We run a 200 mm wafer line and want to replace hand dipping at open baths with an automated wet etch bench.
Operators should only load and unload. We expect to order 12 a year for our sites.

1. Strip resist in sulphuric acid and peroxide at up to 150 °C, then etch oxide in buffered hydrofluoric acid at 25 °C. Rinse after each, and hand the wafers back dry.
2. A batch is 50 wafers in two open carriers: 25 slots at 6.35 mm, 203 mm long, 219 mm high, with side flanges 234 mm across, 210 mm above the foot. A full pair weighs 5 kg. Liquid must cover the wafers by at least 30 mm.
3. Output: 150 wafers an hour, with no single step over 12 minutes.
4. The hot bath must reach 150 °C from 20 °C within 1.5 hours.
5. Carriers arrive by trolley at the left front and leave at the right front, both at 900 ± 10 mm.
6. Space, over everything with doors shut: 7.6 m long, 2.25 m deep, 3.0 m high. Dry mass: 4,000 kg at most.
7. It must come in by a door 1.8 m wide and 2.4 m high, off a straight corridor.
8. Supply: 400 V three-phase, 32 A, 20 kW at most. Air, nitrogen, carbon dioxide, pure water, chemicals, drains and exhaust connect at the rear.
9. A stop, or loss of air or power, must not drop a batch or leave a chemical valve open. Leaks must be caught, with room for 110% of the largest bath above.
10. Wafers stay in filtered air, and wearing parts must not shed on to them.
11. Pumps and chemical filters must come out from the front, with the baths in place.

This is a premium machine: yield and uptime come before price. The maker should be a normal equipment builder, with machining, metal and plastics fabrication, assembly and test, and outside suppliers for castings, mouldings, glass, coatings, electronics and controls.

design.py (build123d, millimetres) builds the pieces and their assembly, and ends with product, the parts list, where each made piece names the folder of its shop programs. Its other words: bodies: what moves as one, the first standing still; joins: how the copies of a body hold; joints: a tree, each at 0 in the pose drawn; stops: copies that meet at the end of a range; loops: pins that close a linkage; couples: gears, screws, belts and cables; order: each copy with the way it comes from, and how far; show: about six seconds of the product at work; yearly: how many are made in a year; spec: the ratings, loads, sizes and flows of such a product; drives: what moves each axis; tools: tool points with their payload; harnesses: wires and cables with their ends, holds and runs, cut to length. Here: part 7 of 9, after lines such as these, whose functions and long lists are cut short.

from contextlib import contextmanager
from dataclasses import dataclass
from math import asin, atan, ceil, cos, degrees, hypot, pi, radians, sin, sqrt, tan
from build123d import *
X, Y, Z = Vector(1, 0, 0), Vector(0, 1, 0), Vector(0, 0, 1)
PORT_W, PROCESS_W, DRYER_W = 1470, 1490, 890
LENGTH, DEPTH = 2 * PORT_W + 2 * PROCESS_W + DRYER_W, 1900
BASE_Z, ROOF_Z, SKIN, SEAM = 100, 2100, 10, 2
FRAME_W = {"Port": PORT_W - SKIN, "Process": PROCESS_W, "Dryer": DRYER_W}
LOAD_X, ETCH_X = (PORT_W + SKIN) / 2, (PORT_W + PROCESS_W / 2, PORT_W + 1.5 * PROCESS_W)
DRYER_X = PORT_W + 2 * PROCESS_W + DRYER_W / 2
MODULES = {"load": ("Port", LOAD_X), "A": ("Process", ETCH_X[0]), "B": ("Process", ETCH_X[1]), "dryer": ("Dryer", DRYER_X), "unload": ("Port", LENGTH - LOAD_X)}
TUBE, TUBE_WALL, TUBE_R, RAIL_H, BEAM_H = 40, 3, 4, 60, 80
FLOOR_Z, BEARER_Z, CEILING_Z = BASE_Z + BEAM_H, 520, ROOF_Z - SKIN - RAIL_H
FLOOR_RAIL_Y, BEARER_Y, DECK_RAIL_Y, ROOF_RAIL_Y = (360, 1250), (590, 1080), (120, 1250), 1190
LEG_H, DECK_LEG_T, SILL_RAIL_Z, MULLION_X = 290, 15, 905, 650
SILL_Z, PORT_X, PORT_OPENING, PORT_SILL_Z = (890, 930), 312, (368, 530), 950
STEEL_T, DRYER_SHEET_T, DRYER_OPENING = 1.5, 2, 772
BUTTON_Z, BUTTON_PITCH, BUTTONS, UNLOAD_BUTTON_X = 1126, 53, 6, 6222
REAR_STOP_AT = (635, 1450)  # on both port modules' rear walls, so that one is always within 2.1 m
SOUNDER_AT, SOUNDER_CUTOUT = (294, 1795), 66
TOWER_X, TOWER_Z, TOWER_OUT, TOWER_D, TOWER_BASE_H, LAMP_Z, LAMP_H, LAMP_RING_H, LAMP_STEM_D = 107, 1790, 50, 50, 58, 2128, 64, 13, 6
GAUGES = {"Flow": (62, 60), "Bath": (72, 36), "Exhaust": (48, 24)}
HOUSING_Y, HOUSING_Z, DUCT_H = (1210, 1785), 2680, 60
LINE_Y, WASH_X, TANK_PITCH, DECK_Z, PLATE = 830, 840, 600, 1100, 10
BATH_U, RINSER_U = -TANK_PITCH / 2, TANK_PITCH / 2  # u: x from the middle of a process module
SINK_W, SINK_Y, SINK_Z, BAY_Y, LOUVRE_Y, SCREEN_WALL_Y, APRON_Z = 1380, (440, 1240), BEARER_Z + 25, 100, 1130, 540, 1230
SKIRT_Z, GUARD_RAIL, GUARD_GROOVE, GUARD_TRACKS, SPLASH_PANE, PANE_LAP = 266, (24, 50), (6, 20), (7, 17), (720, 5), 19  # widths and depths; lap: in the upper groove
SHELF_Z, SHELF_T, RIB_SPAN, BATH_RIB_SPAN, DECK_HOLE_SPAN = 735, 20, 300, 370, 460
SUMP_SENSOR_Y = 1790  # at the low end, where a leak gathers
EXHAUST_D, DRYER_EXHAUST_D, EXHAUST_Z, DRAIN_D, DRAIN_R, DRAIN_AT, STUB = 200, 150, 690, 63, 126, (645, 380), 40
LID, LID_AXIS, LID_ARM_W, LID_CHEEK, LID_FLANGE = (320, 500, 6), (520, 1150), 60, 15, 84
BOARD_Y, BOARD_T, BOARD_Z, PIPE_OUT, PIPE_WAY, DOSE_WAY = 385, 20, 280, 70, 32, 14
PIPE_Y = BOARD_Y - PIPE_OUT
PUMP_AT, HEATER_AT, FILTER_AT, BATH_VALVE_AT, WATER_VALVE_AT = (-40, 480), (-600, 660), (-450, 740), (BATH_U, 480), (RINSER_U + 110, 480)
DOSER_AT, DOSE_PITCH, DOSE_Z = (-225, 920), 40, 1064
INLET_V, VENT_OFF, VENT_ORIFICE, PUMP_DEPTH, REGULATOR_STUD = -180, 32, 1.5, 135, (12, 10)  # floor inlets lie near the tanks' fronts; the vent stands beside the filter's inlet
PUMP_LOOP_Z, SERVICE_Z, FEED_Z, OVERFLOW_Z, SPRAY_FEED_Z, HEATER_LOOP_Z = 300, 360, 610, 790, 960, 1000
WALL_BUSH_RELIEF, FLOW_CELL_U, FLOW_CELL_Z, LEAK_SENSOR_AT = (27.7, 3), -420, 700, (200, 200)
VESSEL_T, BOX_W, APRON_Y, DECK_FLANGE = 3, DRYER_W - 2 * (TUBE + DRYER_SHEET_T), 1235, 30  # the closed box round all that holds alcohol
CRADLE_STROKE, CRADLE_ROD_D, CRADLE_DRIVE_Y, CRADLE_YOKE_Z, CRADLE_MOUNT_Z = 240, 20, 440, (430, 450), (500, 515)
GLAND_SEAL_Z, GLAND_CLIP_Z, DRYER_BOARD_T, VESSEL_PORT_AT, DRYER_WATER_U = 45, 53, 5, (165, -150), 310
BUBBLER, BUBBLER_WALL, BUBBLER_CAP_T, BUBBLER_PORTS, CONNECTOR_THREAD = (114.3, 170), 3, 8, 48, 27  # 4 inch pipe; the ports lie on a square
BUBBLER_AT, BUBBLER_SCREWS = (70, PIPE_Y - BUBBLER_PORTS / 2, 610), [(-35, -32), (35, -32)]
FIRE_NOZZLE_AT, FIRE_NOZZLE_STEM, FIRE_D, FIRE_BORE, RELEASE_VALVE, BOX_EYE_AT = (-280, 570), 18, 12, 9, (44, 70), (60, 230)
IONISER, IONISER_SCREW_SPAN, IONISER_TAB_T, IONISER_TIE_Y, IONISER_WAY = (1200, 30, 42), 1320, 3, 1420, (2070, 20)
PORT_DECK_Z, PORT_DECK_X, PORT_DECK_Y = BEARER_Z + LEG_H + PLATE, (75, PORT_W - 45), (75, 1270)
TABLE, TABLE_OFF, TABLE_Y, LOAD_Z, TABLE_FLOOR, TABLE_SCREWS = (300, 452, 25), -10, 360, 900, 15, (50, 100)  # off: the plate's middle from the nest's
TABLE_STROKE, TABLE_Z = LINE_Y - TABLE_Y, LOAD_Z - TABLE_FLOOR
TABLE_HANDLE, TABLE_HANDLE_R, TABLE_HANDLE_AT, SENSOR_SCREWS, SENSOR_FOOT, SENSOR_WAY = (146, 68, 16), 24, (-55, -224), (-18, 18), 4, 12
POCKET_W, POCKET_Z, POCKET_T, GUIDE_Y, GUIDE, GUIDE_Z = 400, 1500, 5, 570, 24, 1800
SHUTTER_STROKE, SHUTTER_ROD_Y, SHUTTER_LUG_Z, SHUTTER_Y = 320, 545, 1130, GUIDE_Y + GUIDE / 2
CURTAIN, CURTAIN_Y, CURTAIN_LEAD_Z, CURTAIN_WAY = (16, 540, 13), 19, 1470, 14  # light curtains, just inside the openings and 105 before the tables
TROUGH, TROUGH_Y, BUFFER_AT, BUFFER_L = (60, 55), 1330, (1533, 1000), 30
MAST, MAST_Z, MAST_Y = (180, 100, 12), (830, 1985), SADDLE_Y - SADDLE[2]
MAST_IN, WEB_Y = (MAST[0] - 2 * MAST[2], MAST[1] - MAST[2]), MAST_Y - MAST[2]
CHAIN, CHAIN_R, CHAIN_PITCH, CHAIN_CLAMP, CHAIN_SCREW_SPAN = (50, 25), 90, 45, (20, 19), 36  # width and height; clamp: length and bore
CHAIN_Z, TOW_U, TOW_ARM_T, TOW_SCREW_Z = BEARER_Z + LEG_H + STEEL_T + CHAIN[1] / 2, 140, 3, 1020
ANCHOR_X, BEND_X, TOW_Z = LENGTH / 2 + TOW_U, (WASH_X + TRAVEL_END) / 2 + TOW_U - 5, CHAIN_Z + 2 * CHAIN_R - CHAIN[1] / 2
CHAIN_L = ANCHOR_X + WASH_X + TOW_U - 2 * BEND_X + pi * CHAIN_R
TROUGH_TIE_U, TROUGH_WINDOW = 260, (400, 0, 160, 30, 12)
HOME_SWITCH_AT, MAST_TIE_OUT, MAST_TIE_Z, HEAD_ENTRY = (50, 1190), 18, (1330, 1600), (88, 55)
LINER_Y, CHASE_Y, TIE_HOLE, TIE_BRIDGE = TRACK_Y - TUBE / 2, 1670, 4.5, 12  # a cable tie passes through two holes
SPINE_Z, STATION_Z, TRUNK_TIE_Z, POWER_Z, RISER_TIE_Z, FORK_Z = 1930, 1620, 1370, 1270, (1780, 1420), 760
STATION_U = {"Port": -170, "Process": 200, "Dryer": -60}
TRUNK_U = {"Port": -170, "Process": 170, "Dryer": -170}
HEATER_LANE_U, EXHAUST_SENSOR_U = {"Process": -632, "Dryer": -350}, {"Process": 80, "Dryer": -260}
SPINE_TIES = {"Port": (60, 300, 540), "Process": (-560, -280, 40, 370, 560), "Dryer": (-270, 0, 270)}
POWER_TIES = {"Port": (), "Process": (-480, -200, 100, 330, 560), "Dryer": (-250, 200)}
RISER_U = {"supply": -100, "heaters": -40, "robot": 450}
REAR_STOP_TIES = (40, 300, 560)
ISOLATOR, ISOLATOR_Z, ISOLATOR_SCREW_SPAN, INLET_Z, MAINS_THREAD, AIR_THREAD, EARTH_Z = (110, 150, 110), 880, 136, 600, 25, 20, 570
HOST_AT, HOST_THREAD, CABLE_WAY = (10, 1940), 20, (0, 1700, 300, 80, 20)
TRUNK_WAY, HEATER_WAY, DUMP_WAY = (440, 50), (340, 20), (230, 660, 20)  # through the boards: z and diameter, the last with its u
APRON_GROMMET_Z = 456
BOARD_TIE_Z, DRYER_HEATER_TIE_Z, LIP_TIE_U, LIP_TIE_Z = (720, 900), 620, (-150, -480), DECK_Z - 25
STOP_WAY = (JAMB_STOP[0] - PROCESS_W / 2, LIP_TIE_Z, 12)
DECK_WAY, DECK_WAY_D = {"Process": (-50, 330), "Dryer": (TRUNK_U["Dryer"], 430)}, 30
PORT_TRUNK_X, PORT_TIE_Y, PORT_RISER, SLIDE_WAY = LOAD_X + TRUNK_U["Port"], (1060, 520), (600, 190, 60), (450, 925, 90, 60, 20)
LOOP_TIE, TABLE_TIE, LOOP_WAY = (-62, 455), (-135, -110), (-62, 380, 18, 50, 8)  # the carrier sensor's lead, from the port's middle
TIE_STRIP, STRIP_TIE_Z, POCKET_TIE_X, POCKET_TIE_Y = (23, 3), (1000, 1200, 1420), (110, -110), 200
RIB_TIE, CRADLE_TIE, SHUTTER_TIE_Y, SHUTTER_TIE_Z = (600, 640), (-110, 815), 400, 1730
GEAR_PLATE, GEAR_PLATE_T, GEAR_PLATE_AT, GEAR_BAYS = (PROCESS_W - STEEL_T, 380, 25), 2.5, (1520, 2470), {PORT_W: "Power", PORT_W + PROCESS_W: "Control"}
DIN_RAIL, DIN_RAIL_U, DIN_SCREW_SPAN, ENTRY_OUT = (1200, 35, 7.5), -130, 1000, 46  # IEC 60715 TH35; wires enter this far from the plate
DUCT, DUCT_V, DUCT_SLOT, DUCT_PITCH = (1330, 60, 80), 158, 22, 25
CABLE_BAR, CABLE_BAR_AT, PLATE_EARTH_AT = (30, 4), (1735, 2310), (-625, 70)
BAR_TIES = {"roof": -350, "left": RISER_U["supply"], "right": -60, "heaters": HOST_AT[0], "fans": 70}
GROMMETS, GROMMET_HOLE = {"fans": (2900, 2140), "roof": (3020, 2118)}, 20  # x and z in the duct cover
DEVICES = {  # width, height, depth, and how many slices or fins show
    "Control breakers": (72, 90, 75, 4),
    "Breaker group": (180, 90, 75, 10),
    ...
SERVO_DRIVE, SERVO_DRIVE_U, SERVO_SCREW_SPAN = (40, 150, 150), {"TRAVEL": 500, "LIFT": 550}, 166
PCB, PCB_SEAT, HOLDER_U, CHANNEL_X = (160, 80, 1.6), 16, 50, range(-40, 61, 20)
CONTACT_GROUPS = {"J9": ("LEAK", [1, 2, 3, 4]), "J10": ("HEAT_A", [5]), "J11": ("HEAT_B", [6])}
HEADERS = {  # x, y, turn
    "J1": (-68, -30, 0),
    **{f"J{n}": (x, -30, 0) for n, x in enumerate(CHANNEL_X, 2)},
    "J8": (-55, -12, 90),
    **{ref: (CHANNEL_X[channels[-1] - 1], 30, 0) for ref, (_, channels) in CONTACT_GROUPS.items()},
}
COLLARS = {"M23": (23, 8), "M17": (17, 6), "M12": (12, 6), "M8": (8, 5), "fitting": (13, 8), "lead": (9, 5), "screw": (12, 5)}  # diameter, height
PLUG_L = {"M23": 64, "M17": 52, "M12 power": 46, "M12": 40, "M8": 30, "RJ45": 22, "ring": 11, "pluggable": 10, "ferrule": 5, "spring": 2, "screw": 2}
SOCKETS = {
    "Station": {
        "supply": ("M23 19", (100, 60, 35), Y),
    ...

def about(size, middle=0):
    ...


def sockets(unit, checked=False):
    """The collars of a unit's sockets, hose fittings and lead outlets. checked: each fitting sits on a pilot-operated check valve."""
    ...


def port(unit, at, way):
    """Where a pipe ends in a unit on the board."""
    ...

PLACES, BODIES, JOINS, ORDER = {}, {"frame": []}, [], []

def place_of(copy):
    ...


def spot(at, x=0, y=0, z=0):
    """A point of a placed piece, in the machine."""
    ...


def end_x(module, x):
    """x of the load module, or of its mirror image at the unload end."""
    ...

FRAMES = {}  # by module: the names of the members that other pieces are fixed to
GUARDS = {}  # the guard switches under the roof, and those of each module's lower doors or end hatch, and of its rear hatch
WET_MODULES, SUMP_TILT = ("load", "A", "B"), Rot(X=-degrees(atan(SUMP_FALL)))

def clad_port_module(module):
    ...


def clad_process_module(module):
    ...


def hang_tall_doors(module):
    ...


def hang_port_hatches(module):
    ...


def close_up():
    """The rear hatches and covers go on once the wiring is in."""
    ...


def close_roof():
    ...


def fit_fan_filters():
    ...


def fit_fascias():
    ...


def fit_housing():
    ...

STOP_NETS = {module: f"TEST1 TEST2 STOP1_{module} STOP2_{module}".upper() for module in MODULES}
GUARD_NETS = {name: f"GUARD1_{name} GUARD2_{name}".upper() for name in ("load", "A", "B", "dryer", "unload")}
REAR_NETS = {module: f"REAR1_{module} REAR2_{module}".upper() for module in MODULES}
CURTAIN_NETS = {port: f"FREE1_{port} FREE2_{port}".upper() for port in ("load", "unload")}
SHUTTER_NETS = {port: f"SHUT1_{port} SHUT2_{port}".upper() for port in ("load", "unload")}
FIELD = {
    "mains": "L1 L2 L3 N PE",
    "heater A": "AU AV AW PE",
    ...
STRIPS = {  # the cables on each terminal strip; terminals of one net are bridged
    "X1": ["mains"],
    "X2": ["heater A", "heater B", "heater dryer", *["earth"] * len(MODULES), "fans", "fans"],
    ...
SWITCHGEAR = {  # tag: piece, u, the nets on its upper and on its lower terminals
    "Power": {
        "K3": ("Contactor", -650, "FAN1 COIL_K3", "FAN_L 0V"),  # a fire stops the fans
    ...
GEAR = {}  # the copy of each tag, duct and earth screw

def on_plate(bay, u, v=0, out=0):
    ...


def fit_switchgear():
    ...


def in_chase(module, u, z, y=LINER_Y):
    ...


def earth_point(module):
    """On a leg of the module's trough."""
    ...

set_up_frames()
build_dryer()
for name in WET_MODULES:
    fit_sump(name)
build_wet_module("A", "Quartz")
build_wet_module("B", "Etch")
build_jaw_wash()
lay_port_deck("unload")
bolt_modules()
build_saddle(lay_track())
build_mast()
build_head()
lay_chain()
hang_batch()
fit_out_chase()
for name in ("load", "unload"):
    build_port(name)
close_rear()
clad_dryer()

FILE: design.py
for name in ("A", "B"):
    hang_tall_doors(name)
    clad_process_module(name)
for name in ("load", "unload"):
    clad_port_module(name)
    hang_port_hatches(name)
close_roof()
fit_housing()
fit_fascias()
fit_fan_filters()
fit_switchgear()
close_up()


# ================================================================ wiring and pilot air

# 230 V: gas heater 2 kW and two servo amplifiers, behind K1 and K2; fan filters 0.9 kW, behind K3; the 24 V supply
# 24 V, 13 A, buffered: PLC, safety relay, interface board, gauges, and by the spines the five stations with their sensors, valves and screens
# K1, K2, the drives' STO and 24V_SAFE (the air's dump valve, all of the cradle's drive) drop at a stop button, guard switch, leak or fire,
# and when the dryer loses its suction or its box holds alcohol vapour at a fifth of the lower explosive limit; the alcohol and gas valves then spring shut
# A port's light curtain switches off the valves of its table and shutter, in its station; unless both switches find that shutter shut, it also trips the safety relay
# The fire panel opens the release valve; bath A's drain valve gets its pilot air only once both Pt100 elements read under 60 C
# Air, 0.5 MPa: from the air unit by the spines to the stations, and from their pilot valves to valves and cylinders; each pump takes 0.2 MPa from its own regulator

HARNESSES = []
CORE_D = {0.14: 1, 0.25: 1.3, 0.75: 2, 1.5: 2.6, 2.5: 3.3, 4: 3.9, 6: 4.7, 10: 6.1}  # over the insulation, by mm2
SIGNAL_COLOURS = "brown blue black white grey pink violet red green yellow orange turquoise white-green brown-green white-grey brown-grey white-pink brown-pink".split()
SENSOR, CONTACTS = "24V 0V {}", "24V 0V {0}_OPEN {0}_SHUT"
SHUT_IN = ("Shelf rib", "Dump cylinder", "Grip cylinder", "Purge restrictor", "Lift motor", "Carrier sensor", "Table", "Load deck", "Unload deck", "Ioniser", "Port roof", "Process roof")
SHUT_IN += ("Guard switch", *[f"{kind} gauge" for kind in GAUGES])
to = dict  # a corner of a run: the coordinates that change on the way there


@dataclass
class Knot:
    """An end or a hold. Runs leave it along way; a tie stands off its face by the bundle's radius."""

    name: str
    at: Vector
    way: Vector
    entry: dict
    off: Vector = None
    pins: int = 0

    def is_end(self):
        return "out" in self.entry or "board" in self.entry


def rounded(corners, radius):
    """The length of a line whose corners are rounded as far as its legs allow, and three points of each bend."""
    legs = [b - a for a, b in zip(corners, corners[1:])]
    turns = [radians(a.get_angle(b)) for a, b in zip(legs, legs[1:])]
    wanted = [0, *(radius * tan(turn / 2) for turn in turns), 0]
    shares = [min(1, leg.length / (a + b + 0.001)) for leg, a, b in zip(legs, wanted, wanted[1:])]
    length, points = sum(leg.length for leg in legs), []
    for i, turn in enumerate(turns):
        if turn > 0.05:
            reach, a, b = wanted[i + 1] * min(shares[i : i + 2]), legs[i].normalized(), legs[i + 1].normalized()
            length -= 2 * reach - turn * reach / tan(turn / 2)
            points += [corners[i + 1] + way * reach for way in (-a, (b - a).normalized() * tan(turn / 4), b)]
    return length, points


def coordinates(point):
    return [round(v, 2) + 0 for v in point]


def early(copy):
    """What will be shut in gets its tails and ties as it is fitted."""
    return {"after": copy} if copy.rpartition("-")[0] in SHUT_IN else {}


class Harness:
    """A tree of runs between ends and holds, and what runs in it. On leaving it works out the bundles and the cut lengths."""

    def __init__(self, name, after=GEAR["earth"]):
        self.name, self.after, self.knots, self.runs, self.lines, self.wires, self.cables = name, after, [], [], [], [], []

    def __enter__(self):
        return self

    def knot(self, name, *details):
        count = sum(knot.name.rstrip("0123456789 ") == name for knot in self.knots)
        self.knots.append(Knot(f"{name} {count + 1}", *details))
        return self.knots[-1]

    def end(self, on, by, at, out, **more):
        entry = {"on": on, "by": by, "at": coordinates(at), "out": coordinates(out), **more, **early(on)}
        plug = max([length for kind, length in PLUG_L.items() if by.startswith(kind)], default=0)
        return self.knot(on.rpartition("-")[0].rstrip("0123456789xM ").lower(), at + out * plug, out, entry)

    def socket(self, copy, *keys):
        """A unit's socket, or its pair of hose fittings."""
        at, sockets = place_of(copy), [SOCKETS[copy.rpartition("-")[0]][key] for key in keys or ["lead"]]
        by, _, way = sockets[0]
        out = spot(at, *way) - at.position
        first, *other = [spot(at, *point) + out * COLLARS.get(by.split()[0], (0, 0))[1] for _, point, _ in sockets]
        if other:
            return self.end(copy, by, (first + other[0]) / 2, out, row=coordinates((other[0] - first).normalized()), pitch=round((other[0] - first).length, 1))
        across = next(side for side in (X, Y) if not side.dot(way))
        return self.end(copy, by, first, out, row=coordinates(spot(at, *across) - at.position), **({"keyed": "labels"} if " " in by else {}))

    def tie(self, on, at, off, along):
        return self.knot("tie", Vector(at), along, {"tie": on, **early(on)}, off)

    def grip(self, by, at, along):
        return self.knot("grip", Vector(at), along, {"by": by})

    def fork(self, at, along):
        return self.knot("fork", Vector(at), along, {})

    def run(self, start, *via, **words):
        """From knot to knot by the corners between them; gives the last knot."""
        corners = []
        for item in via:
            if isinstance(item, Knot):
                self.runs.append((start, corners, item, dict(words)))
                start, corners = item, []
            else:
                corners.append(item)
        return start

    def pin(self, end):
        """The next free pin; on sensor plugs in the order supply, 0 V, signal, second signal (IEC 60947-5-2)."""
        end.pins += 1
        return "1342"[end.pins - 1] if end.entry["by"] in ("M8 4", "M12 4") else str(end.pins)

    def wire(self, net, a, b, mm2, colour, amps=0, pins=None):
        first, second = pins or (self.pin(a), self.pin(b))
        self.wires.append([net, f"{a.name}.{first}", f"{b.name}.{second}", f"{mm2} mm2 {colour}", amps])
        self.lines.append((a, b, CORE_D[mm2]))

    def line(self, a, b, kind, d, cores):
        cores = [[net, self.pin(a), self.pin(b), *rest] for net, *rest in cores]
        self.cables.append({"kind": kind, "d": d, "from": a.name, "to": b.name, **({"cores": cores} if cores else {})})
        self.lines.append((a, b, d))

    def cable(self, a, b, nets, mm2=0.25, amps=0.1, kind="cable"):
        nets = nets.split()
        colours = iter(["brown", "black", "grey", *SIGNAL_COLOURS[5:]] if "PE" in nets else SIGNAL_COLOURS)
        cores = []
        for i, net in enumerate(nets):
            colour = {"PE": "green-yellow", "N": "blue"}.get(net.split("_")[-1]) or next(colours)
            loaded = i < (nets.index("PE") if "PE" in nets else 2)  # the supply's cores come first
            cores.append((net, colour + " silicone" * ("silicone" in kind), amps if loaded else 0.1 * (net != "PE")))
        self.line(a, b, f"{len(nets)}x{mm2} {kind}", round(1.2 * sqrt(len(nets)) * CORE_D[mm2] + (2.2 if "screened" in kind else 1.6), 1), cores)

    def patch(self, a, b):
        self.line(a, b, "Cat6 cable", 5.6, [])

    def hose(self, a, b, ports, size="6x4"):
        for port in ports.split():
            self.line(a, b, f"PU hose {size}", int(size.partition("x")[0]), [(port, "blue")] if port != ports else [])

    def bundles(self):
        """The diameters of what lies in each run."""
        ways, found = {self.runs[0][0].name: set()}, [[] for _ in self.runs]
        while len(ways) <= len(self.runs):
            for i, (a, _, b, _) in enumerate(self.runs):
                for near, far in ((a, b), (b, a)):
                    if near.name in ways:
                        ways.setdefault(far.name, ways[near.name] | {i})
        for a, b, d in self.lines:
            for i in ways[a.name] ^ ways[b.name]:
                found[i].append(d)
        return found

    def lay(self, start, moves, finish, words, radius):
        """A run leaves and meets its knots square, and is cut to the length of its rounded corners."""
        lead = 0 if "dressed" in words else min(radius, (finish.at - start.at).length / (1 if moves else 3))
        corners = [start.at, start.at + start.way * (0 if moves and moves[0] else lead)]
        for move in moves:
            corners.append(Vector(*(move.get(axis, value) for axis, value in zip("xyz", corners[-1]))))
        back = finish.way if finish.is_end() else -finish.way
        if not moves or (corners[-1] - finish.at).get_angle(back) > 10:
            corners.append(finish.at + back * lead)
        corners = [a for a, b in zip(corners, [*corners[1:], finish.at]) if (a - b).length > 1] + [finish.at]
        length, points = (0, corners[1:-1]) if "dressed" in words else rounded(corners, radius)
        points = [b for a, b in zip([start.at, *points], points) if min((b - a).length, (b - finish.at).length) > 4]
        if "chain" in words:
            length, points = CHAIN_L, []
        return {"via": [start.name, ceil(length - 0.01), *map(coordinates, points), finish.name], **words}

    def __exit__(self, *_):
        sizes = []
        for (*_, words), lines in zip(self.runs, self.bundles()):
            across = 1.2 * hypot(*lines) if len(lines) > 2 else sum(lines)
            if len(lines) > 2 and not words:
                words["cover"] = "ties"
            sizes.append((across + 1.6 * ("spiral" in words.get("cover", "")), max(lines)))
        for knot in self.knots:
            if knot.off is not None:
                knot.at += knot.off * max(across for (a, _, b, _), (across, _) in zip(self.runs, sizes) if knot is a or knot is b) / 2
        runs = [self.lay(*run, max(3 * across, 7 * thickest)) for run, (across, thickest) in zip(self.runs, sizes)]
        ends = {knot.name: knot.entry for knot in self.knots if knot.is_end()}
        holds = {knot.name: {"at": coordinates(knot.at), "along": coordinates(knot.way), **knot.entry} for knot in self.knots if knot.name not in ends}
        HARNESSES.append({"name": self.name, "after": self.after, "ends": ends, "holds": holds, "runs": runs, "wires": self.wires, "cables": self.cables})


def all_in(module, *pieces):
    """The copies of these pieces in a module, from left to right."""
    kind, x = MODULES[module]
    found = sorted((at.position.X - x, f"{piece}-{i}") for piece in pieces for i, at in enumerate(PLACES[piece], 1))
    return [name for u, name in found if abs(u) <= FRAME_W[kind] / 2 + SKIN]


def one_in(module, piece):
    return all_in(module, piece)[0]


# ---------------------------------------------------------------- in the roof housing

TAGS = {tag: (bay, *device) for bay, devices in SWITCHGEAR.items() for tag, device in devices.items()}
WIRE_CLASSES = [  # nets, mm2, colour, amps
    ("L1 L2 L3 1L1 1L2 1L3 2L1 2L2 2L3", 10, "black", 23),
    ("N", 6, "light blue", 9),
    ("PE", 10, "green-yellow", 0),
    ("A1 A2 A3 AU AV AW B1 B2 B3 BU BV BW GAS1 GAS_L", 2.5, "black", 8.7),
    ("FAN1 FAN_L SUPPLY_L SERVO_L", 1.5, "black", 4),
    ("FAN_N SUPPLY_N SERVO_N", 1.5, "light blue", 4),
    ("GAS_N", 2.5, "light blue", 8.7),
    ("24V_IN 24V 0V", 4, "dark blue", 13),
    ("24V_LOAD 24V_SAFE", 1.5, "dark blue", 4.5),
    ("+24V 24V_A 24V_B 24V_DRYER 24V_UNLOAD", 0.75, "dark blue", 2),
]
CONTROL_WIRE, BAR_Y = (0.75, "dark blue", 0.1), CABLE_BAR_AT[0] - 13


def terminal_pitch(tag, nets):
    return round(min(12, (DEVICES.get(TAGS[tag][1], SERVO_DRIVE)[0] - 4) / len(nets.split())), 1)


def wire_switchgear():
    """Each net goes from terminal to terminal, with twin ferrules, along the lower ducts; a riser at the left of each plate leads to its upper duct."""
    lanes = {("Power", 1): -X, ("Power", -1): X, ("Control", -1): X, ("Control", 1): X}
    with Harness("Switchgear") as loom:
        drops, nets = {lane: {} for lane in lanes}, {}

        def connect(tag, end, lane, u, names, *corners):
            drops[lane].setdefault(DUCT_PITCH * round(u / DUCT_PITCH), []).append((end, corners))
            for net in dict.fromkeys(names):
                nets.setdefault(net, []).append((tag, end, names.index(net) + 1))

        connect("X0", loom.end(GEAR["earth"], "ring M6", on_plate("Power", *PLATE_EARTH_AT), Z, row=list(Y)), ("Power", 1), PLATE_EARTH_AT[0], ["PE"])
        for tag, (bay, piece, u, *rows) in TAGS.items():
            for side, names in zip((1, -1), rows):
                if names:
                    at = on_plate(bay, u, side * DEVICES.get(piece, SERVO_DRIVE)[1] / 2, ENTRY_OUT if piece in DEVICES else SERVO_DRIVE[2] - 8)
                    corners = [] if piece in DEVICES else [to(z=at.Z + side * 35), to(y=at.Y)]
                    connect(tag, loom.end(GEAR[tag], "ferrule", at, Z * side, row=list(X), pitch=terminal_pitch(tag, names)), (bay, side), u, names.split(), *corners)
        plugs = {"J1": "+24V 0V", "J2": "VS OK1", **{f"J{n + 1}": f"- OK{n}" for n in range(2, 7)}, **{ref: f"{name}_IN {name}_OUT" for ref, (name, _) in CONTACT_GROUPS.items()}}
        for ref, (x, v, _) in HEADERS.items():
            u, side = HOLDER_U - x, 1 if v > 0 else -1
            over = on_plate("Control", u, v, PCB_SEAT + 50)
            end = loom.knot("board", over - Y * 28, Y, {"board": "Interface board-1", "ref": ref, "keyed": "coding keys"})
            connect(ref, end, ("Control", side), u, plugs.get(ref, "OK1 OK2 OK3 OK4 OK5 OK6").split(), to(z=GEAR_PLATE_AT[1] + side * 100), to(x=over.X, y=over.Y, z=over.Z + side * 30), to(z=over.Z))
        last = None
        for (bay, side), way in lanes.items():
            for i, u in enumerate(sorted(drops[bay, side], key=lambda u: u * way.X)):
                at = on_plate(bay, u, side * DUCT_V, ENTRY_OUT)
                if last is None:
                    ((last, _),) = drops[bay, side][u]
                    corners = [to(z=at.Z)]
                    continue
                if i == 0 and bay == "Power":
                    corners = [to(x=on_plate(bay, -DUCT[0] / 2 - 30).X), to(z=at.Z)]
                elif i == 0 and side < 0:  # through the bulkhead's window
                    wall, low = PORT_W + PROCESS_W, at.Z - 45
                    last = riser = loom.run(last, to(x=wall - 75), to(x=wall - 25, z=low), loom.fork((wall + 25, at.Y, low), X), dressed=True)
                    corners = [to(x=wall + 75, z=at.Z)]
                elif i == 0:
                    last, corners = riser, [to(z=at.Z)]
                words = {"dressed": True, **({"in": GEAR[bay, side]} if not corners else {})}
                if bay == "Control" and u == max(drops[bay, side]):
                    ((end, turns),) = drops[bay, side][u]
                    loom.run(last, to(x=at.X), *turns, end, dressed=True)
                    break
                last, corners = loom.run(last, *corners, loom.fork(at, way), **words), []
                for end, turns in drops[bay, side][u]:
                    loom.run(last, *turns, end, dressed=True)
        del nets["-"]
        for net, stops in nets.items():
            pairs = list(zip(stops, stops[1:]))
            if net.startswith("OK"):  # from the strip to its channel, and from the status plug to the PLC
                pairs = list(zip(stops[:2], stops[2:]))
            for (tag, a, first), (other, b, second) in pairs:
                mm2, colour, amps = next((size for names, *size in WIRE_CLASSES if net in names.split()), CONTROL_WIRE)
                if net == "0V" and other not in ("G1", "F1", "A2", "X5", "X3", "X4"):
                    mm2, colour, amps = CONTROL_WIRE
                loom.wire(net, a, b, 1.5 if net == "PE" and other[0] != "X" else mm2, colour, amps, (first, second))


def field_end(loom, tag, first, last=None):
    """Where the field cables of a strip, from the first to the last, enter its lower shoulder."""
    bay, piece, u, nets, _ = TAGS[tag]
    counts, pitch = [len(FIELD[cable].split()) for cable in STRIPS[tag]], terminal_pitch(tag, nets)
    middle = (sum(counts[:first]) + sum(counts[: (last or first) + 1]) - sum(counts)) / 2 * pitch
    return loom.end(GEAR[tag], "spring", on_plate(bay, u + middle, -22, 0.7 * DEVICES[piece][2]), Y, row=list(X), pitch=pitch)


def bar_tie(loom, bay, u, off=-Y):
    at = Vector(on_plate(bay, u).X, *CABLE_BAR_AT) + (off - Y) * CABLE_BAR[1] / 2
    return loom.tie(f"Cable bar-{list(SWITCHGEAR).index(bay) + 1}", at, off, -Z)


def to_bar(loom, end, tie):
    sideways = [to(x=tie.at.X, z=tie.at.Z + 80)] if abs(end.at.X - tie.at.X) > 10 else []
    return loom.run(end, to(y=BAR_Y), *sideways, tie)


def wire_drive_bus():
    for i in (1, 2):
        with Harness(f"Drive bus {i}") as loom:
            plc, drive = loom.socket(GEAR["A1"], f"net {7 - i}"), loom.socket(GEAR[f"T{i}"], "bus")
            loom.patch(plc, loom.run(plc, to(y=drive.at.Y + 30 + 15 * i), to(x=drive.at.X, z=drive.at.Z), drive))


# ---------------------------------------------------------------- in the rear chase

OVER_BEAMS = [to(z=TRUNK_TIE_Z - 30), to(y=CHASE_Y, z=APRON_Z - 10)]  # going down from the liner, behind the power lane and the track
OVER_SPINE = [to(z=RISER_TIE_Z[0] + 40), to(y=BAR_Y - 5, z=SPINE_Z + 30)]  # going up


def liner_tie(loom, module, u, z, along):
    return loom.tie(one_in(module, f"{MODULES[module][0]} liner"), in_chase(module, u, z), Y, along)


def round_posts(module, way):
    """The corners by which a lane passes behind the posts into this module."""
    kind, x = MODULES[module]
    seam = x - way.X * FRAME_W[kind] / 2
    return [to(x=seam - way.X * 150), to(x=seam - way.X * 55, y=CHASE_Y), to(x=seam + way.X * 55)]


def bearer_ties(loom, module, u):
    return [loom.tie(rail, in_chase(module, u, BEARER_Z - RAIL_H, y), -Z, -Y) for rail, y in zip(FRAMES[module]["bearers"][::-1], BEARER_Y[::-1])]

def wire_mains():
    u, nets = RISER_U["supply"], FIELD["mains"]
    with Harness("Mains lead") as loom:
        outside, isolator = in_chase("A", u, INLET_Z, DEPTH + 40), loom.socket("Main isolator-1", "in")
        supply = loom.knot("supply", outside, -Y, {"by": "open", "at": list(outside), "out": list(-Y)})
        loom.run(supply, loom.grip("Mains gland-1", in_chase("A", u, INLET_Z, DEPTH + 15), -Y), to(y=DEPTH - 25), to(y=isolator.at.Y), isolator)
        loom.cable(supply, isolator, nets, 6, 23)
    with Harness("Mains riser") as loom:
        isolator, strip, bar = loom.socket("Main isolator-1", "out"), field_end(loom, "X1", 0), bar_tie(loom, "Power", u)
        bar.way = Z
        ties = [liner_tie(loom, "A", u, z, Z) for z in RISER_TIE_Z[::-1]]
        loom.run(isolator, to(z=DECK_Z), *ties, *OVER_SPINE, bar, to(z=strip.at.Z), strip)
        loom.cable(isolator, strip, nets, 6, 23)


def wire_heaters():
    """Each heater's cable, and an earth wire to each module's frame."""
    with Harness("Heaters and earth") as loom:
        strip, u = field_end(loom, "X2", 0, 7), RISER_U["heaters"]

        def lane(start, module, way, *corners):
            ties = [liner_tie(loom, module, at, POWER_Z, way) for at in POWER_TIES[MODULES[module][0]][:: int(way.X)] if module != "A" or (at - u) * way.X > 0]
            return loom.run(start, *corners, *ties)

        def drop(start, module, piece, mm2):
            kind = MODULES[module][0]
            at, heater = in_chase(module, HEATER_LANE_U[kind], FORK_Z, CHASE_Y), loom.socket(one_in(module, piece))
            heater.entry["fitted_in_place"] = True
            fork = loom.run(start, to(), to(x=at.X, y=CHASE_Y), loom.fork(at, -Z))
            grommet = [loom.grip("Apron grommet-1", (at.X, APRON_Y + 8, APRON_GROMMET_Z), -Y)] if kind == "Dryer" else []
            last = loom.run(fork, to(z=APRON_GROMMET_Z), *grommet, *bearer_ties(loom, module, HEATER_LANE_U[kind]))
            way = [to(), to(y=BOARD_Y + 70, z=HEATER_WAY[0]), to(y=heater.at.Y)]
            if kind == "Dryer":
                way += [to(z=450), loom.tie("Dryer board-1", (at.X, BOARD_Y, DRYER_HEATER_TIE_Z), -Y, Z), to(), to(y=heater.at.Y, z=heater.at.Z)]
            loom.cable(strip, loom.run(last, *way, heater), FIELD[f"heater {module}"], mm2, 8.7, "silicone cable")
            return fork

        bar = to_bar(loom, strip, bar_tie(loom, "Power", BAR_TIES["heaters"]))
        foot = loom.run(bar, to(z=SPINE_Z + 60), *[liner_tie(loom, "A", u, z, -Z) for z in RISER_TIE_Z])
        forks = dict.fromkeys(("load", "A"), drop(lane(foot, "A", -X, to(z=POWER_Z)), "A", "Heater", 2.5))
        last = lane(foot, "A", X, to(z=POWER_Z))
        for module, piece, mm2 in (("B", "Heater", 2.5), ("dryer", "Gas heater", 1.5)):
            seam = loom.run(last, *round_posts(module, X)[:2], loom.fork(in_chase(module, -FRAME_W[MODULES[module][0]] / 2, POWER_Z, CHASE_Y), X))
            forks[module], last = drop(seam, module, piece, mm2), lane(seam, module, X, round_posts(module, X)[2])
        for module in MODULES:
            ring = loom.end(GEAR["earth", module], "ring M6", earth_point(module), Z, row=list(Y))
            down = [] if module in forks else [to(), to(x=last.at.X + 150, y=CHASE_Y), to(z=FORK_Z - 30)]
            loom.wire("PE", strip, loom.run(forks.get(module, last), *down or [to()], to(x=ring.at.X, y=ring.at.Y + 8, z=EARTH_Z + 70), ring), 6, "green-yellow")


def wire_spine(name, tag, modules, way):
    """Supply and safety circuits, fieldbus and air, from module B to each station on one side."""
    u = BAR_TIES[name]
    with Harness(f"{name.title()} spine") as loom:
        strip, air, bar = field_end(loom, tag, 0, len(STRIPS[tag]) - 1), loom.socket("Air unit-1", name), bar_tie(loom, "Control", u)
        last, corners, sockets = to_bar(loom, strip, bar), [to(z=ROOF_Z - 30), to(y=LINER_Y + 14, z=SPINE_Z)], {}
        for module in modules:
            kind = MODULES[module][0]
            station = in_chase(module, STATION_U[kind], STATION_Z)
            places = sorted((at for at in SPINE_TIES[kind] if module != "B" or (at - u) * way.X > 0), key=lambda at: in_chase(module, at, 0).dot(way))
            before = [at for at in places if (station - in_chase(module, at, 0)).dot(way) > 150]
            for at in before if module == modules[-1] else places:
                last, corners = loom.run(last, *corners, liner_tie(loom, module, at, SPINE_Z, way)), []
                if (module, at) == ("B", places[0]):
                    loom.run(air, to(), to(y=LINER_Y + 12, z=SPINE_Z), last)
                if module in STRIPS[tag] and at == before[-1]:
                    sockets[module] = [loom.socket(one_in(module, "Station"), key) for key in ("supply", "bus", "air")]
                    for end in sockets[module]:
                        loom.run(last, to(x=end.at.X), to(y=end.at.Y, z=end.at.Z + 20), end)
            corners = round_posts(modules[(modules.index(module) + 1) % len(modules)], way)
        for module in STRIPS[tag]:
            supply, bus, inlet = sockets[module]
            plc = loom.socket(GEAR["A1"], f"net {list(MODULES).index(module)}")
            to_bar(loom, plc, bar)
            loom.cable(strip, supply, FIELD[module], 0.75, 4.5 if module == "load" else 2)
            loom.patch(plc, bus)
            loom.hose(air, inlet, f"AIR_{module.upper()}", "8x5.5")


def wire_air_supply():
    with Harness("Air supply") as loom:
        inlet, unit = loom.socket("Air inlet-1", "in"), loom.socket("Air unit-1", "in")
        loom.run(inlet, to(y=CHASE_Y), to(z=APRON_Z), liner_tie(loom, "B", RISER_U["supply"], RISER_TIE_Z[1], Z), unit)
        loom.hose(inlet, unit, "AIR", "12x8")
    wire_beside("B", "net 3", "Air unit", "coil", "24V 0V 24V_SAFE AIR_OK")


def wire_beside(module, outlet, piece, key, nets=""):
    """From a station to a unit on the same liner."""
    with Harness(f"{piece} {module}") as loom:
        station, unit = loom.socket(one_in(module, "Station"), outlet), loom.socket(all_in(module, piece)[-1], key)
        behind = [to(y=CHASE_Y + 80), to(x=unit.at.X, z=unit.at.Z)] if unit.way.Y > 0.5 else [to(x=unit.at.X, y=unit.at.Y)]
        loom.run(station, to(z=station.at.Z - 45), *behind, unit)
        loom.cable(station, unit, nets) if nets else loom.patch(station, unit)


def wire_rear_guard(module):
    """From the top of the station, over the hatch's opening."""
    with Harness(f"Rear guard {module}") as loom:
        station = loom.socket(one_in(module, "Station"), "guard")
        switch = loom.socket(GUARDS["rear", module], 1 if station.at.X > MODULES[module][1] else -1)
        loom.run(station, to(z=switch.at.Z), to(x=switch.at.X + switch.way.X * 50, y=switch.at.Y), switch)
        loom.cable(station, switch, SENSOR.format(REAR_NETS[module]))


def wire_host():
    """The fab's SECS/GEM link."""
    with Harness("Host link") as loom:
        plc, wall = loom.socket(GEAR["A1"], "net 7"), loom.socket("Host socket-1", "net")
        loom.patch(plc, loom.run(to_bar(loom, plc, bar_tie(loom, "Control", HOST_AT[0])), to(z=wall.at.Z), wall))


def wire_ioniser(module):
    """Under the roof and over the robot, through the liner, and down to the station."""
    kind = MODULES[module][0]
    with Harness(f"Ioniser {module}") as loom:
        bar, station = loom.socket(one_in(module, "Ioniser")), loom.socket(one_in(module, "Station"), "ioniser")
        tie = loom.tie(one_in(module, f"{kind} roof"), in_chase(module, STATION_U[kind], ROOF_Z - SKIN, IONISER_TIE_Y), -Z, Y)
        under_rail = [to(x=tie.at.X, y=y, z=CEILING_Z - 6) for y in about(2 * TUBE, ROOF_RAIL_Y)]
        loom.run(bar, to(), *under_rail, tie, to(), to(y=LINER_Y - 40, z=IONISER_WAY[0]), to(y=station.at.Y), to(x=station.at.X, z=SPINE_Z), station)
        loom.cable(station, bar, SENSOR.format("IONISER_OK"), amps=0.4)


# ---------------------------------------------------------------- in the modules

BAY_LANE_Y, GUARDED_LANE_Y = 160, 190  # hoses cross the plumbing bay in front of the units, and behind its splash panes if it has them


class ModuleHarness(Harness):
    """From a module's station down the chase, and forward to its valves, cylinders, sensors and panels; laid before the skin goes on."""

    def __init__(self, module):
        super().__init__(f"Module {module}", one_in("unload", "Shutter cylinder"))
        self.module, self.kind, self.station = module, MODULES[module][0], one_in(module, "Station")
        self.valves, self.terminals = self.socket(self.station, "hoses"), self.socket(self.station, "terminals")
        self.terminals.entry["pitch"] = 2
        self.trunk = liner_tie(self, module, TRUNK_U[self.kind], TRUNK_TIE_Z, -Z)
        for end in (self.valves, self.terminals):
            self.run(end, self.trunk)

    def unit(self, piece):
        return piece if piece not in PLACES else one_in(self.module, piece)

    def lead(self, start, piece, nets, *corners, key="lead", mm2=0.25, amps=0.1, kind="cable"):
        end = self.socket(self.unit(piece), key)
        self.cable(self.terminals, self.run(start, *self.square(corners, end), end), nets, mm2, amps, kind)

    def air(self, start, piece, ports, *corners, keys="ab", size="6x4"):
        end = self.socket(self.unit(piece), *keys[: len(ports.split())])
        self.hose(self.valves, self.run(start, *self.square(corners, end), end), ports, size)

    def network(self, start, piece, number, *corners):
        port, end = self.socket(self.station, f"net {number}"), self.socket(self.unit(piece), "net")
        self.run(port, self.trunk)
        self.patch(port, self.run(start, *self.square(corners, end), end))

    def square(self, corners, end):
        """After the corners given, a last one on the end's axis."""
        return [*corners, {axis: value for axis, value, out in zip("xyz", end.at, end.way) if abs(out) < 0.5}] if corners else []

    def into_sump(self, fork, net):
        self.lead(fork, "Leak sensor", f"VS 0V {net}", to(z=BEARER_Z + 30), to(y=SUMP_SENSOR_Y, z=PUMP_LOOP_Z))

    def under_bearers(self, leak=None):
        """The trunk of a process module or the dryer, with the branches to the exhaust's sensor and damper, and to a sump's sensor or the release valve."""
        fork = self.run(self.trunk, *OVER_BEAMS, self.fork((self.trunk.at.X, CHASE_Y, FORK_Z), -Z), cover="spiral")
        self.lead(fork, "Exhaust sensor", SENSOR.format("EXHAUST" + " EXHAUST_OK" * (self.kind == "Dryer")), to(z=EXHAUST_Z), to(y=CHASE_Y - 150))
        self.lead(fork, "Damper actuator", "24V 0V DAMPER_SET DAMPER_IS", to(z=EXHAUST_Z - 125), mm2=0.75)
        if self.kind == "Dryer":
            self.lead(fork, "Release valve", "RELEASE 0V", to(z=FIRE_NOZZLE_AT[1] + 50), to(y=CHASE_Y - 150), mm2=0.75, amps=0.5)
        else:
            self.into_sump(fork, leak)
        return self.run(fork, to(z=TRUNK_WAY[0] + 5), *bearer_ties(self, self.module, TRUNK_U[self.kind]), cover="spiral")

    def over_deck(self, start, probes, *corners):
        u, y = DECK_WAY[self.kind]
        at = in_chase(self.module, u, DECK_Z + 10, y)
        fork = self.run(start, *corners, self.fork(at, Z), cover="spiral")
        self.air(fork, "Lid actuator", "LID_OPEN LID_SHUT", to(z=LID_AXIS[1]))
        self.lead(fork, "Lid actuator", CONTACTS.format("LID_IS"), to(z=LID_AXIS[1] + 20))
        for i, (piece, nets) in enumerate(probes.items()):
            self.lead(fork, piece, nets, to(z=DECK_Z + 115 + 8 * i), kind="screened cable")


def wire_process_module(module):
    x, (leak, full) = MODULES[module][1], FIELD[module].split()[-2:]
    with ModuleHarness(module) as loom:
        lane, front = loom.trunk.at.X, to(y=GUARDED_LANE_Y)
        low = loom.run(loom.under_bearers(leak), loom.fork((lane, BOARD_Y - 20, TRUNK_WAY[0] + 5), -Y), cover="spiral")
        bath_valve, water_valve = all_in(module, "Valve")
        loom.air(low, "Pump regulator", "PUMP", to(), to(y=BOARD_Y - PUMP_DEPTH - 26, z=PUMP_AT[1]), size="8x5.5")
        loom.air(low, bath_valve, "BATH_RETURN BATH_DRAIN", to(y=PIPE_Y - 30), to(x=x + BATH_U + 100, y=GUARDED_LANE_Y))
        loom.air(low, water_valve, "RINSE_FILL RINSE_SPRAY", front)
        rib = loom.tie(all_in(module, "Shelf rib")[2], (x + RINSER_U - (RIB_SPAN - PLATE) / 2, *RIB_TIE), X, Y)
        loom.run(low, to(y=PIPE_Y - 40), to(x=x + DUMP_WAY[0], z=DUMP_WAY[1]), to(y=SINK_Y[0] + 35), rib)
        loom.air(rib, "Dump cylinder", "DUMP_SHUT DUMP_OPEN", to(), to(x=x + RINSER_U, y=LINE_Y - 90))
        circuit, *spray = all_in(module, "Flow cell")
        loom.lead(low, circuit, SENSOR.format("BATH_FLOW"), to(y=PIPE_Y - 22))
        lower, upper = [loom.tie(one_in(module, "Plumbing board"), (lane, BOARD_Y, z), -Y, Z) for z in BOARD_TIE_Z]
        loom.run(low, to(y=PIPE_Y - 20), to(z=BEARER_Z + 30), lower, upper, cover="spiral")
        for cell in spray:
            loom.lead(lower, cell, SENSOR.format("SPRAY_FLOW"), to(z=FLOW_CELL_Z + 110))
        loom.lead(lower, "Doser", "24V 0V DOSE_FLOW_1 DOSE_FLOW_2", to(z=BOARD_TIE_Z[1] - 60), to(x=lane - 200, y=PIPE_Y + 30))
        loom.air(upper, "Doser", "DOSE_1 DOSE_2", to(z=DOSER_AT[1] + 30), to(x=lane - 150, y=GUARDED_LANE_Y + 10))
        lip = [loom.tie(all_in(module, "Guard rail")[1], (x + u, BAY_Y + GUARD_RAIL[0], LIP_TIE_Z), Y, -X) for u in LIP_TIE_U]
        loom.lead(loom.run(upper, to(z=LIP_TIE_Z), *lip), "Large stop switch", STOP_NETS[module], to(), to(x=x - 580, y=BAY_LANE_Y + 10), to(x=x + STOP_WAY[0]))
        probes = {"Temperature probe": "PT_1 PT_2 PT_3 PT_4", "Level probe": f"VS 0V {full}", "Resistivity probe": SENSOR.format("RESISTIVITY")}
        loom.over_deck(upper, probes, to(z=DECK_Z - 110), to(x=x + DECK_WAY["Process"][0], y=DECK_WAY["Process"][1]))


def wire_dryer():
    with ModuleHarness("dryer") as loom:
        lane, front, back = loom.trunk.at.X, to(y=BAY_LANE_Y), BOARD_Y + DRYER_BOARD_T
        bearer = loom.under_bearers()
        low = loom.run(bearer, loom.fork((lane, PIPE_Y - 60, TRUNK_WAY[0] + 5), -Y), cover="spiral")
        for valve, ports in zip([*all_in("dryer", "Valve"), "Stop valve"], ("HOT_GAS CARRIER_GAS", "DRYER_FILL DRYER_DRAIN", "ALCOHOL")):
            loom.air(low, valve, ports, front)
        loom.lead(low, "Vapour detector", SENSOR.format("VAPOUR NO_VAPOUR"), front)
        loom.lead(low, "Leak sensor", "VS 0V OK4", to(y=LEAK_SENSOR_AT[1]), to(z=PUMP_LOOP_Z))
        lower, upper = [loom.tie("Dryer board-1", (lane, back, z), Y, Z) for z in BOARD_TIE_Z]
        loom.run(bearer, to(y=back + 12), lower, upper, cover="spiral")
        beside = loom.run(lower, to(z=CRADLE_TIE[1]), loom.tie("Dryer board-1", (DRYER_X + CRADLE_TIE[0], back, CRADLE_TIE[1]), Y, X))
        loom.lead(beside, "Cradle cylinder", "24V_SAFE 0V CRADLE_RUN CRADLE_DONE", to(x=DRYER_X - 60), to(y=CRADLE_DRIVE_Y + 75), mm2=0.75, amps=2.5)
        loom.over_deck(upper, {"Vessel probe": SENSOR.format("VESSEL_LEVEL VESSEL_HEAT"), "Flame detector": SENSOR.format("FLAME_1")})
        top = loom.run(upper, to(z=DECK_Z - 53), loom.fork((lane, PIPE_Y, DECK_Z - 53), -Y))
        loom.lead(top, "Level probe", SENSOR.format("ALCOHOL_LEVEL"), to(y=BUBBLER_AT[1] - BUBBLER_PORTS / 2), kind="screened cable")
        loom.lead(top, "Dryer display", "24V 0V FLAME_1 FLAME_2 NO_FIRE RELEASE", to(y=BAY_LANE_Y), amps=0.8)
        loom.lead(top, GUARDS["dryer"][0], f"24V 0V {GUARD_NETS['dryer']}", to(y=BAY_LANE_Y), to(x=lane - 120), key=-1)


def wire_port(module):
    side, deck, port = 1 if module == "load" else -1, FRAMES[module]["deck"], end_x(module, PORT_X)
    under, panel_lane = PORT_DECK_Z - PLATE, to(y=170)
    with ModuleHarness(module) as loom:
        rear, front = [loom.tie(deck, (loom.trunk.at.X, y, under), -Z, -Y) for y in PORT_TIE_Y]
        drops = [loom.fork((loom.trunk.at.X, CHASE_Y, under + 60), -Z)] if module in WET_MODULES else []
        loom.run(loom.trunk, *OVER_BEAMS, *drops, to(z=under - 85), to(y=DECK_RAIL_Y[1] - 35), to(y=PORT_TIE_Y[0] + 30, z=under - 16), rear, front, cover="spiral")
        window = [to(y=SLIDE_WAY[1]), to(x=end_x(module, SLIDE_WAY[0] + 30)), to(x=end_x(module, SLIDE_WAY[0] - 30), z=PORT_DECK_Z + 20)]
        loom.hose(loom.valves, loom.run(rear, *window, loom.socket(loom.unit("Table cylinder"), f"a {side}", f"b {side}")), "TABLE_IN TABLE_OUT")
        loom.cable(loom.terminals, loom.run(rear, to(y=SLIDE_WAY[1] + 18), *window[1:], loom.socket(loom.unit("Table cylinder"), f"lead {side}")), CONTACTS.format("TABLE"))
        fixed = loom.tie(deck, (port + LOOP_TIE[0], LOOP_TIE[1], PORT_DECK_Z), Z, Y)
        moving = loom.tie(loom.unit("Table"), (port + TABLE_TIE[0], TABLE_Y + TABLE_TIE[1], TABLE_Z), -Z, -Y)
        loom.run(front, to(), to(y=LOOP_WAY[1] - 90, z=under - 35), to(x=fixed.at.X), to(y=LOOP_WAY[1] - 40), to(y=LOOP_WAY[1] + 10, z=PORT_DECK_Z + 3), fixed)
        loom.run(fixed, to(y=LOOP_TIE[1] + 74), to(x=moving.at.X, z=TABLE_Z - 3), moving)
        loom.lead(moving, "Carrier sensor", SENSOR.format("CARRIER"), to(), to(y=TABLE_Y + TABLE_HANDLE_AT[1] + 25, z=TABLE_Z - 40), mm2=0.14, kind="robot cable")
        if module == "load":
            loom.air(front, "Valve", "JAW_WASH JAW_BLOW", to(), to(y=BAY_LANE_Y, z=FEED_Z - 60))
            loom.into_sump(*drops, "OK1")
        low, middle, high = [loom.tie(loom.unit("Tie strip"), (end_x(module, MULLION_X), SKIN + TUBE + TIE_STRIP[0], z), Y, Z) for z in STRIP_TIE_Z]
        riser = [to(), to(x=end_x(module, PORT_RISER[0]), y=PORT_RISER[1] + 110, z=under - 70), to(y=PORT_RISER[1]), to(z=PORT_DECK_Z + 30)]
        loom.run(front, *riser, low, middle, high, cover="spiral")
        loom.lead(low, "Small stop switch", "TEST1 TEST2 SERIES1 SERIES2", to(z=BUTTON_Z - 65))
        chase = loom.run(loom.terminals, to(z=TRUNK_TIE_Z + 90), *[liner_tie(loom, module, u, TRUNK_TIE_Z, X * side) for u in REAR_STOP_TIES])
        loom.lead(chase, "Large stop switch", STOP_NETS[module].replace("TEST", "SERIES"), to(x=in_chase(module, *REAR_STOP_AT).X))
        for i, (button, name) in enumerate(zip(all_in(module, "White button", "Red button"), ("START", "HALT", "RESET", "SILENCE", "LOADED", "DRAIN") if side > 0 else ["UNLOADED"])):
            loom.lead(low, button, f"24V 0V {name} {name}_LAMP", to(z=BUTTON_Z), to(x=low.at.X + side * 70, y=115 + 5 * i) if side > 0 else to(x=low.at.X + 20, y=140))
        screens = [(middle, "Touch screen", 2.5), (high, "Camera monitor", 0.9)] if side > 0 else [(middle, "Unload display", 0.2)]
        for number, (tie, screen, amps) in enumerate(screens, 1):
            loom.lead(tie, screen, "24V 0V", to(), to(y=170, z=tie.at.Z + 110), mm2=0.75, amps=amps)
            loom.network(tie, screen, number, to(), to(y=170, z=tie.at.Z + 150))
        inner, outer = [loom.tie(loom.unit("Pocket roof"), (port + side * u, POCKET_TIE_Y, POCKET_Z + PLATE), Z, -X * side) for u in POCKET_TIE_X]
        loom.run(high, to(z=POCKET_Z + 22), to(x=port + side * 200, y=POCKET_TIE_Y), inner)
        loom.run(inner, outer, dressed=True, cover="ties")
        foot = loom.run(inner, to(x=port), loom.tie(loom.unit("Pocket roof"), (port, SHUTTER_TIE_Y, POCKET_Z + PLATE + 1), Z, Y))
        barrel = loom.tie(loom.unit("Shutter cylinder"), (port, SHUTTER_ROD_Y - 11, SHUTTER_TIE_Z), -Y, Z)
        loom.run(foot, to(y=SHUTTER_TIE_Y + 50), barrel)
        loom.air(barrel, "Shutter cylinder", "SHUTTER_SHUT", to(z=SHUTTER_TIE_Z + 20), to(y=SHUTTER_ROD_Y - 65, z=SHUTTER_TIE_Z + 90), keys="b")
        loom.air(foot, "Shutter cylinder", "SHUTTER_OPEN")
        loom.lead(foot, "Shutter cylinder", SENSOR.format(f"SHUTTER_IS_OPEN {SHUTTER_NETS[module]}"))
        loom.lead(outer, GUARDS[module][0], f"24V 0V {GUARD_NETS[module]}", to(), to(x=end_x(module, 95), y=POCKET_TIE_Y + 100, z=POCKET_Z + 150), key=side)
        sender, receiver = all_in(module, "Light curtain")[::side]
        loom.lead(high, receiver, SENSOR.format(CURTAIN_NETS[module]), to(z=CURTAIN_LEAD_Z), to(x=port + side * 290))
        loom.lead(outer, sender, "24V 0V", to(x=port - side * 253), to(y=POCKET_TIE_Y / 2, z=CURTAIN_LEAD_Z))
        if module == "load":
            loom.lead(inner, "Sounder", "SOUNDER 0V", to(x=SOUNDER_AT[0] + 40), to(x=SOUNDER_AT[0], z=POCKET_Z + 70))
            loom.lead(outer, "Tower bracket", "GREEN 0V AMBER RED", to(x=TOWER_X))


def wire_robot():
    """Both motors' hybrid cables, the gripper's hoses and the switches' cables go through the energy chain."""
    x, u, side, station = ETCH_X[1], RISER_U["robot"], WASH_X + MAST[0] / 2, one_in("B", "Station")
    with Harness("Robot") as loom:
        drives, fork = [loom.socket(GEAR[tag], "motor") for tag in ("T1", "T2")], loom.fork((x + u - 50, BAR_Y + 20, ROOF_Z + 100), -X)
        for end, at in zip(drives, SERVO_DRIVE_U.values()):
            loom.run(end, to(y=BAR_Y + 23), bar_tie(loom, "Control", at, Y), to(z=fork.at.Z), fork)
        upper, lower = [liner_tie(loom, "B", u, z, -Z) for z in RISER_TIE_Z]
        loom.run(fork, to(x=x + 250), to(x=x + 100, y=BAR_Y - 10), to(z=SPINE_Z + 70), to(x=x + u, y=CHASE_Y + 20, z=SPINE_Z + 10), upper, lower)
        valve, purge, terminals = loom.socket(station, "grip a", "grip b"), loom.socket(station, "purge"), loom.socket(station, "side")
        for end in (valve, purge, terminals):
            loom.run(end, lower)
        floor = BEARER_Z + LEG_H + STEEL_T
        trough = loom.tie(one_in("B", "Process trough"), (x + TROUGH_TIE_U, TROUGH_Y, floor), Z, -X)
        loom.run(lower, *OVER_BEAMS, to(x=x + 600, z=floor - 60), to(y=TROUGH_Y), to(x=x + TROUGH_WINDOW[0] - 40, z=floor + 11), trough, cover="spiral")
        fixed = loom.run(trough, loom.grip("Energy chain-1", (ANCHOR_X, TROUGH_Y, CHAIN_Z), -X))
        moving = loom.run(fixed, loom.grip("Energy chain end-1", (WASH_X + TOW_U, TROUGH_Y, CHAIN_Z + 2 * CHAIN_R), X), chain=True)
        moving.entry["along"], turn = list(-X), to(x=moving.at.X + 100)
        for drive, name in zip(drives, SERVO_DRIVE_U):
            motor = loom.socket(f"{name.title()} motor-1", "motor")
            drive.entry["fitted_in_place"] = True
            loom.run(moving, turn, to(y=motor.at.Y, z=motor.at.Z), motor)
            loom.cable(drive, motor, "{0}_U {0}_V {0}_W PE {0}_BRAKE+ {0}_BRAKE- {0}_DATA+ {0}_DATA-".format(name), 0.75, 2.8, "screened robot cable")
        turn = to(x=moving.at.X + 70)
        rise = loom.run(moving, turn, to(y=WEB_Y - HOME_SWITCH_AT[0], z=moving.at.Z + 40), loom.fork((turn["x"], WEB_Y - HOME_SWITCH_AT[0], HOME_SWITCH_AT[1] - 50), Z))
        loom.cable(terminals, loom.run(rise, to(z=HOME_SWITCH_AT[1]), loom.socket("Home switch-1")), SENSOR.format("LIFT_HOME"), kind="robot cable")
        mast = loom.run(rise, *[loom.tie("Mast-1", (side, WEB_Y - MAST_TIE_OUT, z), X, Z) for z in MAST_TIE_Z])
        entry = place_of("Head grommet-1").position + Z * 8
        head = loom.run(mast, to(z=entry.Z - 40), to(x=side + 25, z=entry.Z + 80), to(x=entry.X, y=entry.Y), loom.grip("Head grommet-1", entry, -Z), cover="spiral")
        hoses, lead = loom.socket("Grip cylinder-1", "a", "b"), loom.socket("Grip cylinder-1")
        for end in (hoses, lead):
            loom.run(head, to(z=end.at.Z), end)
        loom.hose(valve, hoses, "GRIP_OPEN GRIP_SHUT", "4x2.5")
        loom.cable(terminals, lead, CONTACTS.format("GRIP_IS"), 0.14, kind="robot cable")
        restrictor = loom.socket("Purge restrictor-1", "in")
        loom.hose(purge, loom.run(head, to(z=entry.Z - 25), to(x=restrictor.at.X, y=restrictor.at.Y, z=restrictor.at.Z + 30), restrictor), "HEAD_PURGE", "4x2.5")


# ---------------------------------------------------------------- on the roof


def through_duct(loom, end, bay, name):
    """From a strip over the cable bar to a grommet in the duct cover."""
    x, z = GROMMETS[name]
    grommet = loom.grip(f"Duct grommet-{list(GROMMETS).index(name) + 1}", (x, HOUSING_Y[0] + 5, z), -Y)
    return loom.run(to_bar(loom, end, bar_tie(loom, bay, BAR_TIES[name])), to(z=z), to(x=x, y=HOUSING_Y[0] + 120), grommet)


def link_units(name, units, nets, *size):
    """Each unit's right socket feeds the left one of the next."""
    for number, (left, right) in enumerate(zip(units, units[1:]), 1):
        with Harness(f"{name} link {number}", right) as loom:
            a, b = loom.socket(left, 1), loom.socket(right, -1)
            loom.cable(a, loom.run(a, to(), to(x=a.at.X + 100, z=a.at.Z - 8), to(x=b.at.X - 100), b), nets, *size)
